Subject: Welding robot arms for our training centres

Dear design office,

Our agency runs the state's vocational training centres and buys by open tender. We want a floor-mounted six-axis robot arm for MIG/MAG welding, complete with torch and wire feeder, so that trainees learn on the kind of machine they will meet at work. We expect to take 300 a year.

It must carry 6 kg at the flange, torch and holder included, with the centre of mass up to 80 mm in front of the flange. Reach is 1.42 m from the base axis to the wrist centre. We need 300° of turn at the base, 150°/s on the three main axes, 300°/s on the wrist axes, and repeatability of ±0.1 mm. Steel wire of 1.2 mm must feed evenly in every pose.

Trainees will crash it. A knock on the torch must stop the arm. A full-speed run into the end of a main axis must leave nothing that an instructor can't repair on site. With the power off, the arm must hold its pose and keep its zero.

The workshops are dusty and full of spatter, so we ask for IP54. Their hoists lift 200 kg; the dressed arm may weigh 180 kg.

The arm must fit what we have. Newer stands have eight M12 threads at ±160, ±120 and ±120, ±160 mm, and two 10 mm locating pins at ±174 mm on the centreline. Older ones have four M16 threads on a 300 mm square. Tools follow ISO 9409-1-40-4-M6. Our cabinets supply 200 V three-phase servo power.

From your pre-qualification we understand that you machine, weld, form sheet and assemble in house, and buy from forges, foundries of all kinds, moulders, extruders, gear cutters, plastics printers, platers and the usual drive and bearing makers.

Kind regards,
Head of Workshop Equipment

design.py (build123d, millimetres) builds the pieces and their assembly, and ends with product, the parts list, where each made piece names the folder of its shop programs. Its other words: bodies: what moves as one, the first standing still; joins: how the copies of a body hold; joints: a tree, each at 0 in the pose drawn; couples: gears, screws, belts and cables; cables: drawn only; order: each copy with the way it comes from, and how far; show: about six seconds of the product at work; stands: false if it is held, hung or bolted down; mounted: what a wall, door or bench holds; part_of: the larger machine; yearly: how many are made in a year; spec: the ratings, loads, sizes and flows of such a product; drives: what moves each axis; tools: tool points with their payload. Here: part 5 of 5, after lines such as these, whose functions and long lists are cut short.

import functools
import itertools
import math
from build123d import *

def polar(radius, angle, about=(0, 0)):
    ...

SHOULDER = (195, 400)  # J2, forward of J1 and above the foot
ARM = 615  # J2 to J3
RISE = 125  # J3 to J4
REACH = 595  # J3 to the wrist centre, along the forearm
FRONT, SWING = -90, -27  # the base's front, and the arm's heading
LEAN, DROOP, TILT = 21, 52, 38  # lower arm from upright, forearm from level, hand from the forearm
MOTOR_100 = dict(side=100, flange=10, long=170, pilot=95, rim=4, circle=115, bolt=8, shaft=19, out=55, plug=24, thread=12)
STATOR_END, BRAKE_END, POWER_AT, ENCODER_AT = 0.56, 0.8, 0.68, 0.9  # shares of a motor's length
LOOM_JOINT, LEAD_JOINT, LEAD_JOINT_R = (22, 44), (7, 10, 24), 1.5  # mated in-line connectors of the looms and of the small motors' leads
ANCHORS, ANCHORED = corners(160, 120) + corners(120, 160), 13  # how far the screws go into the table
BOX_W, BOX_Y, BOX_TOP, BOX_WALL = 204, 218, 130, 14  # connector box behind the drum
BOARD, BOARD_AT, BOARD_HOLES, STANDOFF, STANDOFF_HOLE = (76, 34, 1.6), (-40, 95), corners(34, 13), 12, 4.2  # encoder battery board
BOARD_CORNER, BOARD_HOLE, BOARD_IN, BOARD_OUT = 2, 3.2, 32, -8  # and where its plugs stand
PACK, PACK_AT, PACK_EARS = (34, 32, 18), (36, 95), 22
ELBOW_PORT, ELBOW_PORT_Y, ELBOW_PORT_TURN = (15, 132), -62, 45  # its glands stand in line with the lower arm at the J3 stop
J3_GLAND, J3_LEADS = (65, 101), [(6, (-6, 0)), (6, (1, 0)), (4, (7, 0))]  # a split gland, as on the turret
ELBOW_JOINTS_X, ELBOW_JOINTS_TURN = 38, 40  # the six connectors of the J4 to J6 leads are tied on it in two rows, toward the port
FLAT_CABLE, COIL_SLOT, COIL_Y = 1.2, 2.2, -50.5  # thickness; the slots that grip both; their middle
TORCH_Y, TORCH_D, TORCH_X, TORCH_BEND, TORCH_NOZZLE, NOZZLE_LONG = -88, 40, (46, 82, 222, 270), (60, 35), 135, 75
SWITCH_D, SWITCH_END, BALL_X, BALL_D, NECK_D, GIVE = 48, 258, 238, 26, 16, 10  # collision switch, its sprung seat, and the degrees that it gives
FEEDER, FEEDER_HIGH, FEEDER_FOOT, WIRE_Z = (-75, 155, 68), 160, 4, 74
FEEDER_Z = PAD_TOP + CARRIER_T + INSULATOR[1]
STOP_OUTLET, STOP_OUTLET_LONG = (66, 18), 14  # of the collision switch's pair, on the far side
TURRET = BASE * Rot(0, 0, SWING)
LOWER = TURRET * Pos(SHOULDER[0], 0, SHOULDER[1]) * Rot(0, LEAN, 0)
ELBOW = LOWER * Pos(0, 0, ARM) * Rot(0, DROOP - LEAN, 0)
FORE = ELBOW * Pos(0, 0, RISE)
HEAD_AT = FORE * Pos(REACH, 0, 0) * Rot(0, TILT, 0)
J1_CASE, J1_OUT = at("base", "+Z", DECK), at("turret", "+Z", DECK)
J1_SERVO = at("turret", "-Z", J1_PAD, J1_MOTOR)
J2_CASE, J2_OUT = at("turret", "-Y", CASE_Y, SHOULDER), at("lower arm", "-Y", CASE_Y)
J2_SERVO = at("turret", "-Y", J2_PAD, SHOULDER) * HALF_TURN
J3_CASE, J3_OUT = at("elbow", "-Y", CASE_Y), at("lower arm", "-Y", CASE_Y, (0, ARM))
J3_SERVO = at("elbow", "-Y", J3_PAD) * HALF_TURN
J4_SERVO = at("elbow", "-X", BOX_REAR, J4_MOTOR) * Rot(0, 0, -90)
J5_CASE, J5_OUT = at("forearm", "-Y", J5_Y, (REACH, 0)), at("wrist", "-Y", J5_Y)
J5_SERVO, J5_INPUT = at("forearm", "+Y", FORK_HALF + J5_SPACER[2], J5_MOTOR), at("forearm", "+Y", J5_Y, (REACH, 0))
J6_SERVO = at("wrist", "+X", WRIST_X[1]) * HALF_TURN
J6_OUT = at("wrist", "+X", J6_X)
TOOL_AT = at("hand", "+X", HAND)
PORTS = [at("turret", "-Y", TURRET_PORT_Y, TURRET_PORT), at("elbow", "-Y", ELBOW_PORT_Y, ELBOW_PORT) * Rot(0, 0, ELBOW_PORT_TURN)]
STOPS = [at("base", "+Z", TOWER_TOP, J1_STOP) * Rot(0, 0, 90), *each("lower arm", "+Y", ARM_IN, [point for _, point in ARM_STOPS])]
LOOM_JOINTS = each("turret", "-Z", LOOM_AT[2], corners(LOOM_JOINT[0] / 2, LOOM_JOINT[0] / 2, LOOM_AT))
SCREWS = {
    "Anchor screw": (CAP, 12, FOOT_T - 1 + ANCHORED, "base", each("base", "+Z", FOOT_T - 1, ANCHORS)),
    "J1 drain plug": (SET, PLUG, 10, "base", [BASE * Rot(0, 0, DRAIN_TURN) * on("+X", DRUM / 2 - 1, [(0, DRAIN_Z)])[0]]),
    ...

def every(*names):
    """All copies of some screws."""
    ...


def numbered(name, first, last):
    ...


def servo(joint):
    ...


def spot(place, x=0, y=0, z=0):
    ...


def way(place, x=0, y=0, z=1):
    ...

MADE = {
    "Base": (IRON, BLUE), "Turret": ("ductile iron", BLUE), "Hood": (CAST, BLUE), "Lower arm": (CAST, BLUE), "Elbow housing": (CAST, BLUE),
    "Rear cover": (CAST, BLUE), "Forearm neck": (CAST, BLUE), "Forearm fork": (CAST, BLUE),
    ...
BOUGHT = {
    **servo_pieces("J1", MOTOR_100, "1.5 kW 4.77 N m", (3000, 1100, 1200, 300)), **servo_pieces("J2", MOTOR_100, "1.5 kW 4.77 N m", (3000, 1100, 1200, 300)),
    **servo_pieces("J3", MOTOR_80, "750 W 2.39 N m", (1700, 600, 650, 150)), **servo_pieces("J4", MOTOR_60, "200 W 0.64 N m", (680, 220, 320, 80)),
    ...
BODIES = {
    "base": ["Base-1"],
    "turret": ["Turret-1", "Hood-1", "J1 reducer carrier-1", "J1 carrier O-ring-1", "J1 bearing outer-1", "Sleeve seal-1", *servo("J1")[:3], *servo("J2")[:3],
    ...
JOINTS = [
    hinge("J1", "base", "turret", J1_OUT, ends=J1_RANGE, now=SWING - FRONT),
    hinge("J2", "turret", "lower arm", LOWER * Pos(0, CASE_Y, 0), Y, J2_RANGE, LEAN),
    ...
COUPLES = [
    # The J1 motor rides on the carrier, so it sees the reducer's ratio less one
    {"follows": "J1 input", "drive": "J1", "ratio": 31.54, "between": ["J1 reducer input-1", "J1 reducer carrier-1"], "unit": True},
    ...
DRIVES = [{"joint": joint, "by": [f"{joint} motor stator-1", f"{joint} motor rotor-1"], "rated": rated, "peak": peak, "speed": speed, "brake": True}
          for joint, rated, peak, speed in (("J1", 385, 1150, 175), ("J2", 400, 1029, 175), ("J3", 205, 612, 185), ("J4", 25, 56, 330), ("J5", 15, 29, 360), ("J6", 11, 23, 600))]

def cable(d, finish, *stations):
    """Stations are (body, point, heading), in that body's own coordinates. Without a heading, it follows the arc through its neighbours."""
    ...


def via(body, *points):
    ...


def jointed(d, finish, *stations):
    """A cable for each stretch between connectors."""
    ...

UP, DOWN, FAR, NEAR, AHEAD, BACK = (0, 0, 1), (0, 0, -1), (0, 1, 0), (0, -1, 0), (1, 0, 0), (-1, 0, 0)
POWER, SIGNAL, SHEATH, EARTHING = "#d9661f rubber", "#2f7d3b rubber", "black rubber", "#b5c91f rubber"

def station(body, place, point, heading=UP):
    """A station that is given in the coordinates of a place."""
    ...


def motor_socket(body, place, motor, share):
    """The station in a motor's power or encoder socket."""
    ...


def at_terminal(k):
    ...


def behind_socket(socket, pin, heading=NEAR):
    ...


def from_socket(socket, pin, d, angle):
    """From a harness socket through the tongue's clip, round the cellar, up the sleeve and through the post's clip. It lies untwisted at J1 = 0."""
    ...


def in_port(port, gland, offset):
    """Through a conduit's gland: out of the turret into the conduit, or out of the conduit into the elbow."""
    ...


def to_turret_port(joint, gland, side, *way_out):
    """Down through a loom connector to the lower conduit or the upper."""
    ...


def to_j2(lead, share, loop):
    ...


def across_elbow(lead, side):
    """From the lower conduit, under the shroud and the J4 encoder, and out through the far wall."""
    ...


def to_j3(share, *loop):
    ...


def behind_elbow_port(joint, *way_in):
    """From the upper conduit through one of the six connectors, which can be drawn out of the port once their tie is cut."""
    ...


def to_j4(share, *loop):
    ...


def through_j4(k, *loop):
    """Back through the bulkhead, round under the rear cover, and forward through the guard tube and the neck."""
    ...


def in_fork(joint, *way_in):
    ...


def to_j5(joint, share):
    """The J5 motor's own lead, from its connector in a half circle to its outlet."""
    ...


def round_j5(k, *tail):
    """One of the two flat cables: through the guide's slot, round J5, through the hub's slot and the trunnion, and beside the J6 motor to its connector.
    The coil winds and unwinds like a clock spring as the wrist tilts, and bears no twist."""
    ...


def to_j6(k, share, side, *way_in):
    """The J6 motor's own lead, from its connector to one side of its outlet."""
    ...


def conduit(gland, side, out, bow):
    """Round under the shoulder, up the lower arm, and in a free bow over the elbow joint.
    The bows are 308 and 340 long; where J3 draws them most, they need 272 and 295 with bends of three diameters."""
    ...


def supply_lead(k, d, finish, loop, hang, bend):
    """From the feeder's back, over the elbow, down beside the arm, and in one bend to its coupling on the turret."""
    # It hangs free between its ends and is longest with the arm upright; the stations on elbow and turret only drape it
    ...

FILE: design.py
# Supply, all from the cabinet, which holds the six amplifiers and a two-channel stop relay that cuts their power and drops the brakes:
#   200 V three-phase by the power socket, a cable for each amplifier, with an earth core to its motor and so to that motor's link:
#   J1 and J2 9.4 A (28 A peak, 1.5 mm2) on the eight 40 A poles; J3 4.4 A (13 A, 0.75 mm2) and J4 1.6 A (5 A, 0.5 mm2) on the eight of 16 A;
#   J5 and J6 1.1 A (3.3 A, 0.25 mm2) on eight of 10 A. The amplifiers are fused in the cabinet.
#   Earth: from the socket's two earth terminals, one lead of 4 mm2 to the base and one to the connector plate.
#   24 V, 3 A in all, for the six brakes: a pair in each motor's power cable, on six poles of 10 A and two for the return, switched by the cabinet's brake relays.
#   5 V, 1.2 A in all, for the six encoders, with their data pairs, by the signal socket.
#   3.6 V, 0.6 mA, from the battery pack through the battery board to the encoders' backup cores at the signal socket.
#   24 V, 20 mA, from the stop relay through the torch's collision switch, which opens it: signal socket, two cores of the J3 encoder cable,
#   a lead of its own from the loom connector through the lower conduit and the elbow to the feeder, Euro plug, torch cable, junction box.
#   From the welding supply by the couplings on the lead bracket: 350 A, gas, wire, and a control lead with the feeder's 24 V 4 A,
#   its tachometer pair and the 24 V 0.3 A of its gas valve. The torch cable carries current, gas, wire and the collision switch's pair.
# The harness is made and tested on the bench in three looms, and every plug passes its way: base to turret, the two conduits with their port covers,
# and elbow to fork. The motors of J4 to J6 are plugged on by their own leads; what flexes at J5 is a pair of flat cables of their own,
# 8 wide with six cores of 0.25 mm2, which are changed without the motor. Ties that only dress the leads are not drawn
# The lower conduit holds the J3 cables, the upper one the six of J4 to J6, which are drawn as two bundles up to it
# Gas passes only through the couplings, the hoses, the feeder's valve and the torch, all bought and not drawn hollow
CABLES = [
    cable(9, POWER, *from_socket(0, (6, 9), 9, 20), *via("turret", (21, 3, 292), (23, 3, 302), (18, 2, 322)), motor_socket("turret", J1_SERVO, MOTOR_100, POWER_AT)),
    cable(6, SIGNAL, *from_socket(1, (-4, 6), 6, 327), *via("turret", (20, -7, 296), (24, -7, 307), (28, -4, 347)), motor_socket("turret", J1_SERVO, MOTOR_100, ENCODER_AT)),
    cable(9, POWER, *from_socket(0, (-8, 1), 9, 92), *via("turret", (19, 18, 292), (41, 35, 294), (48, 44, 290)), *to_j2(0, POWER_AT, (70, 168, 330))),
    cable(6, SIGNAL, *from_socket(1, (-12, -2), 6, None), *via("turret", (3, 3, 284), (19, 26, 301), (25, 35, 302)), *to_j2(1, ENCODER_AT, (48, 176, 335))),
    *jointed(6, POWER, *from_socket(0, (14, -11), 6, 199), *via("turret", (-16, -21, 301), (-24, -29, 390), (0, -27, 398)), *to_turret_port(1, 0, (-3.5, 2), (47, -89, 260))),
    *jointed(6, SIGNAL, *from_socket(1, (7, 1), 6, 289), *via("turret", (5, -14, 294), (-5, -16, 390), (24, -17, 399)), *to_turret_port(3, 0, (3.5, 2), (54, -84, 262))),
    *jointed(7.5, POWER, *from_socket(0, (-4, -11), 7.5, 154), *via("turret", (-31, -30, 324), (-44, -47, 381), (-2, -50, 406)), *to_turret_port(0, 1, (-3.8, 0), (36, -64, 288), (50, -121, 288))),
    *jointed(7.5, SIGNAL, *from_socket(1, (2, -10), 7.5, 244), *via("turret", (-5, -21, 298), (-21, -35, 381), (15, -42, 402)), *to_turret_port(2, 1, (3.8, 0), (53, -65, 289), (57, -99, 284))),
    cable(4, SHEATH, station("turret", LOOM_JOINTS[3], (5, 0, LOOM_JOINT[1])), *via("turret", (61, -50, 274)), *in_port(0, 0, (0, -3))),
    conduit(0, 1, 0, ((40, -205, 85), (-0.2, 0.6, 1))), conduit(1, -1, 12, ((21, -183, 125), (0, 1.3, 1))),
    cable(6, POWER, *across_elbow(0, (-3.5, 2)), *to_j3(POWER_AT, ((30, 152, 96), BACK), ((-45, 146, 70), (-1, -0.2, -0.6)), ((-88, 122, 24), (0, -0.4, -1)))),
    cable(6, SIGNAL, *across_elbow(1, (0, -3.5)), *to_j3(ENCODER_AT, ((24, 168, 96), BACK), ((-40, 168, 74), (-1, -0.1, -0.5)), ((-94, 152, 28), (0, -0.3, -1)))),
    cable(4, SHEATH, *across_elbow(2, (3.5, 2)), ("elbow", (J3_GLAND[0] + 7, 144, 128), UP), ("elbow", (STOP_OUTLET[0], 110, FEEDER_Z - 10), (0, -0.3, 1)),
          ("elbow", (STOP_OUTLET[0], FEEDER[2] + STOP_OUTLET_LONG, FEEDER_Z + STOP_OUTLET[1]), NEAR)),
    *jointed(5, POWER, *behind_elbow_port(4, (4, -20, 155)), *to_j4(POWER_AT, (83, -1, 160), (76, 12, 178), (62, 18, 180), (53, 21, 177))),
    *jointed(5, SIGNAL, *behind_elbow_port(2, (10, -44, 149)), *to_j4(ENCODER_AT, (80, -8, 148), (85, 0, 153), (86, 10, 157))),

    *jointed(4, POWER, *behind_elbow_port(5, (7, -30, 149)), *through_j4(3, (80, -6, 164), (73, 8, 178), (39, 7, 178), (8, -13, 170)),
             *in_fork(6, (421, -14, 10), (427, -21, 14)), *to_j5(6, POWER_AT)),
    *jointed(4, SIGNAL, *behind_elbow_port(3, (12, -31, 152)), *through_j4(1, (90, -4, 162), (85, 13, 171), (22, -2, 169), (10, -9, 166)),
             *in_fork(7, (418, -16, 13), (424, -25, 16)), *to_j5(7, ENCODER_AT)),
    *jointed(4, POWER, *behind_elbow_port(1, (2, -43, 140)), *through_j4(2, (82, -32, 158), (75, -40, 176), (42, -39, 178), (10, -35, 169)), *in_fork(8, (442, -27, -22), (477, -43, -22))),
    *jointed(4, SIGNAL, *behind_elbow_port(0, (12, -38, 139)), *through_j4(0, (85, -28, 165), (51, -41, 175), (41, -41, 173), (18, -38, 166)), *in_fork(9, (450, -26, -22), (471, -36, -23), (482, -40, -21))),
    cable(FLAT_CABLE, POWER, *round_j5(0, (-18, -22, 8), (-26, -21, 14), (-39, -9, 22), (-39, 14, 16), (-40, 24, 3), (-45, 25, -14))),
    cable(FLAT_CABLE, SIGNAL, *round_j5(1, (-21, -20, 11), (-31, -17, 15), (-38, -11, 19), (-31, 19, 21), (-40, 26, 20))),
    cable(4, POWER, *to_j6(0, POWER_AT, (-4, -2), (-44, -19, -16))), cable(4, SIGNAL, *to_j6(1, ENCODER_AT, (0, 7), (-47, -19, 16))),
    cable(4, EARTHING, behind_socket(0, (-36, 0)), ("base", (-62, 182, 74), (0.2, 0.1, 1)), at_terminal(0)),
    cable(4, EARTHING, behind_socket(0, (36, 8)), *via("base", (12, 181, 59), (22, 174, 64), (63, 196, 61), (70, 206, 66)), at_terminal(1)),
    cable(4, "red rubber", ("base", (PACK_AT[0] - PACK[0] / 2, BOX_Y - 12, PACK_AT[1]), BACK), ("base", (BOARD_AT[0] + BOARD_IN, BOX_Y - 20, BOARD_AT[1]), BACK)),
    cable(4, SIGNAL, ("base", (BOARD_AT[0], BOX_Y - 21, BOARD_AT[1] + BOARD_OUT), DOWN), *via("base", (11, 168, 61), (21, 167, 60), (48, 173, 58)), behind_socket(1, (6, 12), FAR)),
    cable(18, SHEATH, ("elbow", (FEEDER[1] + 232, 0, FEEDER_Z + WIRE_Z), AHEAD), ("elbow", (535, -10, 343), (1, -0.15, 0.1)), ("elbow", (614, -48, 280), (0.1, -0.4, -1)),
          ("wrist", (-36, -78, 72), (0.65, -0.25, -0.75)), ("hand", (TORCH_X[0], TORCH_Y, 0), AHEAD)),
    cable(8, "#7a2f2a rubber", ("hand", (TORCH_X[1] + 14, TORCH_Y, -20), (0.6, 0, -1)), ("hand", (150, TORCH_Y, -58), AHEAD), ("hand", (200, TORCH_Y, -56), AHEAD),
          ("hand", (TORCH_X[2] + 8, TORCH_Y, -SWITCH_D / 2), UP)),
    cable(4, SHEATH, ("hand", (TORCH_X[1] - 14, TORCH_Y, -60), (1, 0, -0.4)), ("hand", (150, TORCH_Y, -70), AHEAD), ("hand", (205, TORCH_Y, -66), (1, 0, 0.1)),
          ("hand", (TORCH_X[2] + 17, TORCH_Y, -SWITCH_D / 2), UP)),
    # The wire's liner bends to no less than R 150, at which 1.2 steel wire still springs back
    supply_lead(0, 11, "#d8d8d0 plastic", [((-305, 15, 325), (-1, 0.2, -0.1)), ((-440, 85, 180), (0, 0.3, -1)), ((-360, 135, 30), (1, 0.3, -0.7)), ((-185, 190, -45), (0.85, 0.15, -0.55))], (219, 212), 205),
    supply_lead(1, 9, SHEATH, [((-200, 25, 200), (-0.3, 0.6, -1)), ((-195, 135, 40), (0.3, 0.4, -1))], (198, 205), 130),
    supply_lead(2, 8, "#8a8f96 rubber", [((-150, 60, 190), (-0.2, 0.7, -1)), ((-160, 170, 10), (0.2, 0.4, -1))], (184, 220), 130),
    supply_lead(3, 14, "#8c2b2b rubber", [((-160, 70, 170), (-0.2, 0.5, -1)), ((-160, 150, 0), (0.2, 0.5, -1))], (204, 232), 150),
]


def put(names, place=Location(), source=UP, travel=60):
    return {"put": [names] if isinstance(names, str) else names, "from": way(place, *source), "travel": travel}


def along(names, place, *moves):
    """A step of several straight moves, each a length and a heading, from its place outward."""
    return {"put": names, "path": [[far * v for v in way(place, *heading)] for far, heading in moves]}


def drive_in(name, *which):
    """A step for screws that go in the same way."""
    _, _, long, _, places = SCREWS[name]
    return put([every(name)[k] for k in which] or every(name), places[which[0] if which else 0], UP, long + 10)


def group(name, *steps):
    return {"group": name, "steps": [{"put": steps[0]}, *steps[1:]]}


def pair(name, copy=1):
    return [f"{name} inner-{copy}", f"{name} outer-{copy}"]


def cycloid(joint, place, *steps):
    return group(f"{joint} reducer", [f"{joint} reducer {part}-1" for part in ("case", "carrier", "input")], put(f"{joint} case O-ring-1", place, DOWN, 30),
                 put(f"{joint} carrier O-ring-1", place, UP, 10), put(f"Carrier dowel-{joint[1]}", place, UP, 20), *steps)


def strain_wave(joint, *steps, parts=("reducer case", "reducer output", "wave generator")):
    return group(f"{joint} reducer", [f"{joint} {part}-1" for part in parts], *steps)


def in_by_the_port(joint):
    """One of the elbow's connectors comes through the port, up beside the shroud and forward along it."""
    return along([joint], ELBOW, (ELBOW_JOINTS_X + LEAD_JOINT[2] / 2 - ELBOW_PORT[0], BACK), (20, (0, -2, -1)), (70, NEAR))


def stop(pin, sleeve, place):
    return [put(pin, place, UP, 40), put(sleeve, place, UP, 40)]


SHROUD_TIES = {tie: numbered("Lead connector", 1, 6)[row::2] for row, tie in enumerate(("Shroud tie-1", "Elbow tie-1"))}

# The belts are endless: with the motor slid in, each is hooked into the motor's pulley and pushed sideways onto the plain one, then tensioned; that stands as "wound"
# The J1 bearing is pressed on at the bench, with the reducer's input standing on a tube that reaches up through the hollow carrier
# The turret is lowered along two guide studs in the carrier's threads, which then make way for their screws
# The J6 motor is plugged to its flat cables before it goes into the wrist; they are then drawn back through the trunnion and coiled.
# The wrist loom comes through the fork's throat with free ends, and is plugged in the open, under the lead cover.
# Each sun gear comes with its reducer, but is screwed to its motor on the bench and goes in and out with it
# Covers and lids are bedded on liquid gasket, which is not drawn
ORDER = [
    group("base", ["Base-1"], drive_in("J1 drain plug"), put("Deck edge bush-1", source=DOWN, travel=15), put("Floor plate-1", source=DOWN, travel=10), drive_in("Floor screw")),
    {"put": ["@base"]}, drive_in("Anchor screw"),
    group("sleeve", ["Cable sleeve-1"], put("Sleeve O-ring-1", source=DOWN, travel=10)), put("@sleeve", travel=160), drive_in("Sleeve screw"),
    cycloid("J1", J1_CASE, put("Centre gear-1", travel=40), put(pair("J1 bearing"), travel=20)), put("@J1 reducer", travel=180), drive_in("J1 case screw"),
    *stop("Stop pin-1", "Stop sleeve-1", STOPS[0]), drive_in("J1 stop screw"),
    put("V-ring-1", travel=15), put("Sleeve edge bush-1", travel=15),
    group("turret", ["Turret-1"], put("Sleeve seal-1", source=DOWN, travel=70)), put("@turret", travel=120), drive_in("J1 carrier screw"), drive_in("J1 fill plug"),
    group("J1 drive", servo("J1"), put("Large motor O-ring-1", J1_SERVO), put("Pinion-1", J1_SERVO), put("Pinion washer-1", J1_SERVO, UP, 10), drive_in("Pinion screw")),
    put("@J1 drive", travel=180), drive_in("J1 motor screw"), put("J2 lead gland-1", TURRET, FAR, 20),
    cycloid("J2", J2_CASE), put("@J2 reducer", J2_CASE), drive_in("J2 case screw"), drive_in("J2 fill plug"),
    group("J2 drive", servo("J2"), put("Large motor O-ring-2", J2_SERVO)), put("@J2 drive", J2_SERVO, DOWN, 150), drive_in("J2 motor screw"), drive_in("J2 sun screw"),
    group("post", ["Harness post-1"], put("Harness clip-2", TURRET, BACK, 10), drive_in("Post clip screw")), along(["@post"], TURRET, (10, UP), (25, AHEAD), (150, UP)), drive_in("Post screw"),
    *[put(joint, travel=90) for joint in numbered("Loom connector", 1, 4)], {"put": ["Loom tie-1"], "in_place": "tied"},
    along(["Hood-1"], TURRET, (100, UP), (40, BACK), (100, UP)), drive_in("Hood screw"),
    group("lead bracket", ["Lead bracket-1"], put(numbered("Supply coupling", 1, 4), TURRET, AHEAD, 30), put(numbered("Coupling nut", 1, 4), TURRET, BACK, 25)),
    put("@lead bracket", TURRET, FAR, 20), drive_in("Lead bracket screw"),
    put("Port cover-1", PORTS[0], UP, 20), drive_in("Turret port screw"), put(numbered("Conduit gland", 1, 2), PORTS[0], UP, 20),
    group("lower arm", ["Lower arm-1"], put("Arm lid-1", LOWER, FAR, 10), drive_in("Arm lid screw"),
          *stop("Stop pin-2", "Stop sleeve-2", STOPS[1]), *stop("Elbow stop pin-1", "Elbow stop sleeve-1", STOPS[2]), drive_in("Arm stop screw")),
    put("@lower arm", LOWER, NEAR), put(numbered("J2 washer", 1, 9), LOWER, NEAR, 70), drive_in("J2 carrier screw"),
    cycloid("J3", J3_CASE), group("J3 drive", servo("J3"), put("J3 motor O-ring-1", J3_SERVO)),
    strain_wave("J4", put("Drive tube-1", FORE, BACK, 20), drive_in("Tube set screw")),
    group("J4 drive", servo("J4"), put("J4 motor plate-1", J4_SERVO, UP, 40), drive_in("J4 motor screw"), put("J4 motor pulley-1", J4_SERVO, UP, 30), drive_in("J4 motor set screw")),
    group("nose hub", ["Nose hub-1"], put(pair("Nose bearing"), FORE, BACK, 20)), group("nose", ["Nose ring-1"], put("Nose seal-1", FORE, AHEAD, 20)),
    group("elbow", ["Elbow housing-1"], put("@J3 reducer", J3_CASE), drive_in("J3 case screw"), drive_in("J3 fill plug"), put("@J3 drive", J3_SERVO, DOWN, 140),
          drive_in("J3 motor screw"), drive_in("J3 sun screw"),
          put("Tube shroud-1", FORE, AHEAD, 170), put("@J4 reducer", FORE, AHEAD, 200), drive_in("J4 case screw"),
          put(pair("Tube bearing"), FORE, BACK, 40), put("J4 pulley-1", FORE, BACK, 30), drive_in("J4 pulley set screw"),
          put("@J4 drive", FORE, BACK, 130), drive_in("J4 plate screw"), {"put": ["J4 belt-1"], "in_place": "wound"},
          put("@nose hub", FORE, AHEAD, 20), put("@nose", FORE, AHEAD, 45), drive_in("Nose screw"),
          put("J3 lead gland-1", ELBOW, FAR, 20), put("Lead edge bush-1", FORE, BACK, 30)),
    put("@elbow", ELBOW, FAR), put(numbered("J3 washer", 1, 9), LOWER, NEAR, 70), drive_in("J3 carrier screw"), drive_in("Arm drain plug"),
    group("neck", ["Forearm neck-1"], put("Hub dowel-1", FORE, BACK, 15), put("Guard tube-1", FORE, BACK, 30), put("Clocking dowel-1", FORE, AHEAD, 10)),
    put("@neck", FORE, AHEAD, 240), drive_in("Neck screw"), put("Guard edge bush-1", FORE, BACK, 15),
    *[step for tie, row in SHROUD_TIES.items() for step in (*map(in_by_the_port, row), {"put": [tie], "in_place": "tied"})],
    group("J5 drive", servo("J5"), put("J5 motor plate-1", J5_SERVO, UP, 30), drive_in("J5 motor screw"), put("J5 motor pulley-1", J5_SERVO, UP, 20), drive_in("J5 motor set screw")),
    group("J6 drive", servo("J6"), put("Motor adapter-1", J6_SERVO, UP, 30), drive_in("J6 motor screw"), put(numbered("Lead connector", 11, 12), HEAD_AT, BACK, 25)),
    strain_wave("J5", put("Clocking dowel-2", J5_OUT, UP, 20), parts=("reducer case", "reducer output")),
    strain_wave("J6", put("Clocking dowel-3", J6_OUT, UP, 20), put("J6 wave generator-1", J6_OUT, DOWN, 20), parts=("reducer case", "reducer output")),
    group("J5 input", ["Input shaft-1"], put(pair("Input bearing"), FORE, FAR, 35), put("Input spacer-1", FORE, FAR, 30), put("Input housing-1", FORE, FAR, 35),
          put(pair("Input bearing", 2), FORE, FAR, 25), put("J5 wave generator-1", FORE, NEAR, 15)),
    group("collar", ["Hand collar-1"], put("Hand seal-1", J6_OUT, UP, 10)),
    group("trunnion", ["Trunnion-1"], put(pair("J5 bearing"), FORE, FAR, 20)),
    group("wrist body", ["Wrist body-1"], put(numbered("Adapter dowel", 1, 2), J6_OUT, UP, 10), put("Wrist cap-1", J6_OUT, DOWN, 10), drive_in("Wrist cap screw")),
    group("wrist", ["Forearm fork-1"], put("@wrist body", HEAD_AT, AHEAD, 120), put("@J5 reducer", FORE, FAR, 40), put("@J5 input", FORE, FAR, 25),
          drive_in("J5 case screw"), drive_in("J5 output screw"),
          put("@trunnion", FORE, NEAR, 30), drive_in("Trunnion screw"), put("Input shim-1", FORE, FAR, 20), put("J5 pulley-1", FORE, FAR, 20), drive_in("J5 pulley set screw"),
          put(numbered("J5 plate spacer", 1, 4), FORE, FAR, 10), put("@J5 drive", FORE, FAR, 120), drive_in("J5 plate screw"), {"put": ["J5 belt-1"], "in_place": "wound"},
          put("@J6 drive", J6_OUT, UP, 120), drive_in("Adapter screw"), put("@J6 reducer", J6_OUT, UP, 20),
          {**drive_in("J6 set screw"), "travel": 35}, drive_in("J6 access plug"), put("Coil hub-1", FORE, NEAR, 10), drive_in("Coil hub screw"),
          put("Coil guide-1", FORE, NEAR, 10), drive_in("Coil guide screw"),
          put("@collar", J6_OUT, UP, 20), drive_in("J6 case screw"), put("Tool flange-1", J6_OUT, UP, 10), drive_in("Flange screw")),
    put("@wrist", FORE, AHEAD, 20), {**drive_in("Fork screw"), "travel": 300}, *[put(joint, FORE, NEAR, 30) for joint in numbered("Lead connector", 7, 10)],
    put("Belt cover-1", FORE, FAR, 45), drive_in("Belt cover screw"), put("Lead cover-1", FORE, NEAR, 20), drive_in("Lead cover screw"),
    put("Rear cover-1", FORE, BACK, 45), drive_in("Rear cover screw"),
    put("Port cover-2", PORTS[1], UP, 20), drive_in("Elbow port screw"), put(numbered("Conduit gland", 3, 4), PORTS[1], UP, 20),
    put(numbered("Conduit clamp", 1, 3), LOWER, NEAR, 30), drive_in("Clamp screw"), put("Conduit duct-1", LOWER, NEAR, 40), drive_in("Duct screw"),
    group("connector plate", ["Connector plate-1"], put(numbered("Board standoff", 1, 4), source=FAR, travel=20), put("Battery board-1", source=NEAR, travel=10), drive_in("Board screw"),
          put("Battery pack-1", source=NEAR, travel=10), drive_in("Pack screw"), put(["Power socket-1", "Signal socket-1"], source=FAR, travel=30), drive_in("Socket screw"),
          drive_in("Earth screw", 1), put("Earth washer-2", source=NEAR, travel=15), put("Earth terminal-2", source=NEAR, travel=15), put("Earth nut-1", source=NEAR, travel=15),
          put("Harness tongue-1", source=NEAR, travel=25), drive_in("Tongue screw"), put("Harness clip-1", source=DOWN, travel=10), drive_in("Tongue clip screw")),
    put("Earth washer-1", source=FAR), put("Earth terminal-1", source=FAR), drive_in("Earth screw", 0),
    put("@connector plate", source=FAR, travel=120), drive_in("Plate screw"),
    group("feeder mount", ["Feeder plate-1"], put(numbered("Insulator", 1, 4), ELBOW, UP, 10), drive_in("Insulator screw")),
    put("@feeder mount", ELBOW, UP, 20), drive_in("Feeder plate screw"), put("Wire feeder-1", ELBOW, UP, 20), drive_in("Feeder screw"), put("Torch plug-1", ELBOW, AHEAD, 20),
    group("bracket", ["Torch bracket-1"], put("Centring plug-1", TOOL_AT, DOWN, 10), put("Tool dowel-1", TOOL_AT, DOWN, 15)),
    group("saddle", ["Torch saddle-1"], put(numbered("Clocking dowel", 4, 5), HEAD_AT, FAR, 10), put("Clocking dowel-6", HEAD_AT, NEAR, 15)),
    put("@bracket", TOOL_AT, UP, 15), drive_in("Bracket screw"), put("@saddle", HEAD_AT, NEAR, 10), drive_in("Saddle screw"),
    put([f"Torch {part}-1" for part in ("handle", "switch", "neck", "nozzle", "junction box")], HEAD_AT, NEAR, 40), put("Torch cap-1", HEAD_AT, NEAR, 30), drive_in("Torch clamp screw"),
]


def torch_over(dx, dy, dz, spin=0):
    x, y, z = spot(HEAD_AT)
    out, up, forearm = math.hypot(x + dx, y + dy) - SHOULDER[0], z + dz - ANCHORED - SHOULDER[1], math.hypot(REACH, RISE)
    span, swing = math.hypot(out, up), math.degrees(math.atan2(y + dy, x + dx))
    lean = math.degrees(math.atan2(out, up) - math.acos((ARM ** 2 + span ** 2 - forearm ** 2) / (2 * ARM * span)))
    elbow = polar(ARM, 90 - lean)
    droop = math.degrees(math.atan2(elbow[1] - up, out - elbow[0]) + math.atan2(RISE, REACH))
    return {"J1": round(swing - SWING, 1), "J2": round(lean - LEAN, 1), "J3": round(droop - lean - DROOP + LEAN, 1), "J4": 0, "J5": round(DROOP - droop, 1), "J6": round(swing - SWING + spin, 1)}


SHOW = [
    {"light": True, "seconds": 0.3},
    *[{"move": torch_over(0, -70 * k, 0), "seconds": 0.45, "steady": True} for k in (1, 2, 3)],
    {"move": torch_over(0, -210, 0, 90), "seconds": 0.4},
    *[{"move": torch_over(-90 * k, -210, 0, 90), "seconds": 0.45, "steady": True} for k in (1, 2, 3)],
    {"light": False, "seconds": 0.2},
    {"move": {**torch_over(-200, -210, 380), "J4": 40}, "seconds": 0.8},
    {"move": {"J1": -170, "J2": 20, "J3": -45, "J4": -60, "J5": 25, "J6": -120}, "seconds": 1.4},
    {"move": torch_over(0, 0, 160), "seconds": 1.4},
    {"move": torch_over(0, 0, 0), "seconds": 0.5},
]

product = {
    "name": "Six-axis arc welding robot",
    "yearly": 300,
    "pieces": {**{name: {"folder": name.lower().replace(" ", "_"), "material": material, "finish": finish} for name, (material, finish) in MADE.items()}, **BOUGHT},
    "bodies": {body: members + every(*[name for name in SCREWS if SCREWS[name][3] == body]) for body, members in BODIES.items()},
    "joins": [["J1 bearing inner-1", "J1 reducer input-1", "press"], ["Sleeve seal-1", "Turret-1", "press"],
              ["Tube bearing inner-1", "Drive tube-1", "press"],
              ["Nose bearing inner-1", "Nose hub-1", "press"], ["Nose seal-1", "Nose ring-1", "press"], ["J5 bearing inner-1", "Trunnion-1", "press"],
              ["Hand seal-1", "Hand collar-1", "press"], ["Guard tube-1", "Forearm neck-1", "press"], ["Tool dowel-1", "Torch bracket-1", "press"],
              ["Guard edge bush-1", "Guard tube-1", "press"], ["Lead edge bush-1", "Elbow housing-1", "press"],
              ["Sleeve edge bush-1", "Cable sleeve-1", "press"], ["Deck edge bush-1", "Base-1", "press"], ["V-ring-1", "Base-1", "press"],
              *[[piece, "Input shaft-1", "press"] for piece in ("J5 wave generator-1", *numbered("Input bearing inner", 1, 2))],
              *[["Loom tie-1", piece, "tie"] for piece in ("Harness post-1", *numbered("Loom connector", 1, 4))],
              *[[tie, piece, "tie"] for tie, row in SHROUD_TIES.items() for piece in ("Tube shroud-1", *row)],
              ["Hub dowel-1", "Forearm neck-1", "press"],
              ["Centring plug-1", "Torch bracket-1", "press"], ["Elbow stop sleeve-1", "Elbow stop pin-1", "press"],
              *[[f"Stop sleeve-{k}", f"Stop pin-{k}", "press"] for k in (1, 2)],
              *[[f"Clocking dowel-{k + 1}", f"{piece}-1", "press"]
                for k, piece in enumerate(("Forearm neck", "J5 reducer output", "J6 reducer output", *["Torch saddle"] * 3))],
              *[[f"Carrier dowel-{k}", f"J{k} reducer carrier-1", "press"] for k in (1, 2, 3)],
              *[[dowel_copy, "Wrist body-1", "press"] for dowel_copy in numbered("Adapter dowel", 1, 2)],
              *[[standoff, "Connector plate-1", "press"] for standoff in numbered("Board standoff", 1, 4)],
              ["Torch cap-1", "Torch handle-1", "clamp"]],
    "joints": JOINTS,
    "couples": COUPLES,
    "drives": DRIVES,
    "tools": [{"on": "Tool flange-1", "at": spot(TOOL_AT), "payload_kg": 6}],
    "cables": CABLES,
    "order": ORDER,
    "show": SHOW,
    "stands": False,
    "mounted": ["Base-1", *every("Anchor screw")],
    "part_of": "welding cell",
    "spec": {"grams": 159000, "volts": 200, "ip": 54, "mates": [["Base-1", "holes 300"], ["Tool flange-1", "PCD 40"]],
             "loads": [{"on": "Tool flange-1", "newtons": 180, "way": DOWN, "at": spot(TOOL_AT)}]},  # the payload at 3 g
}
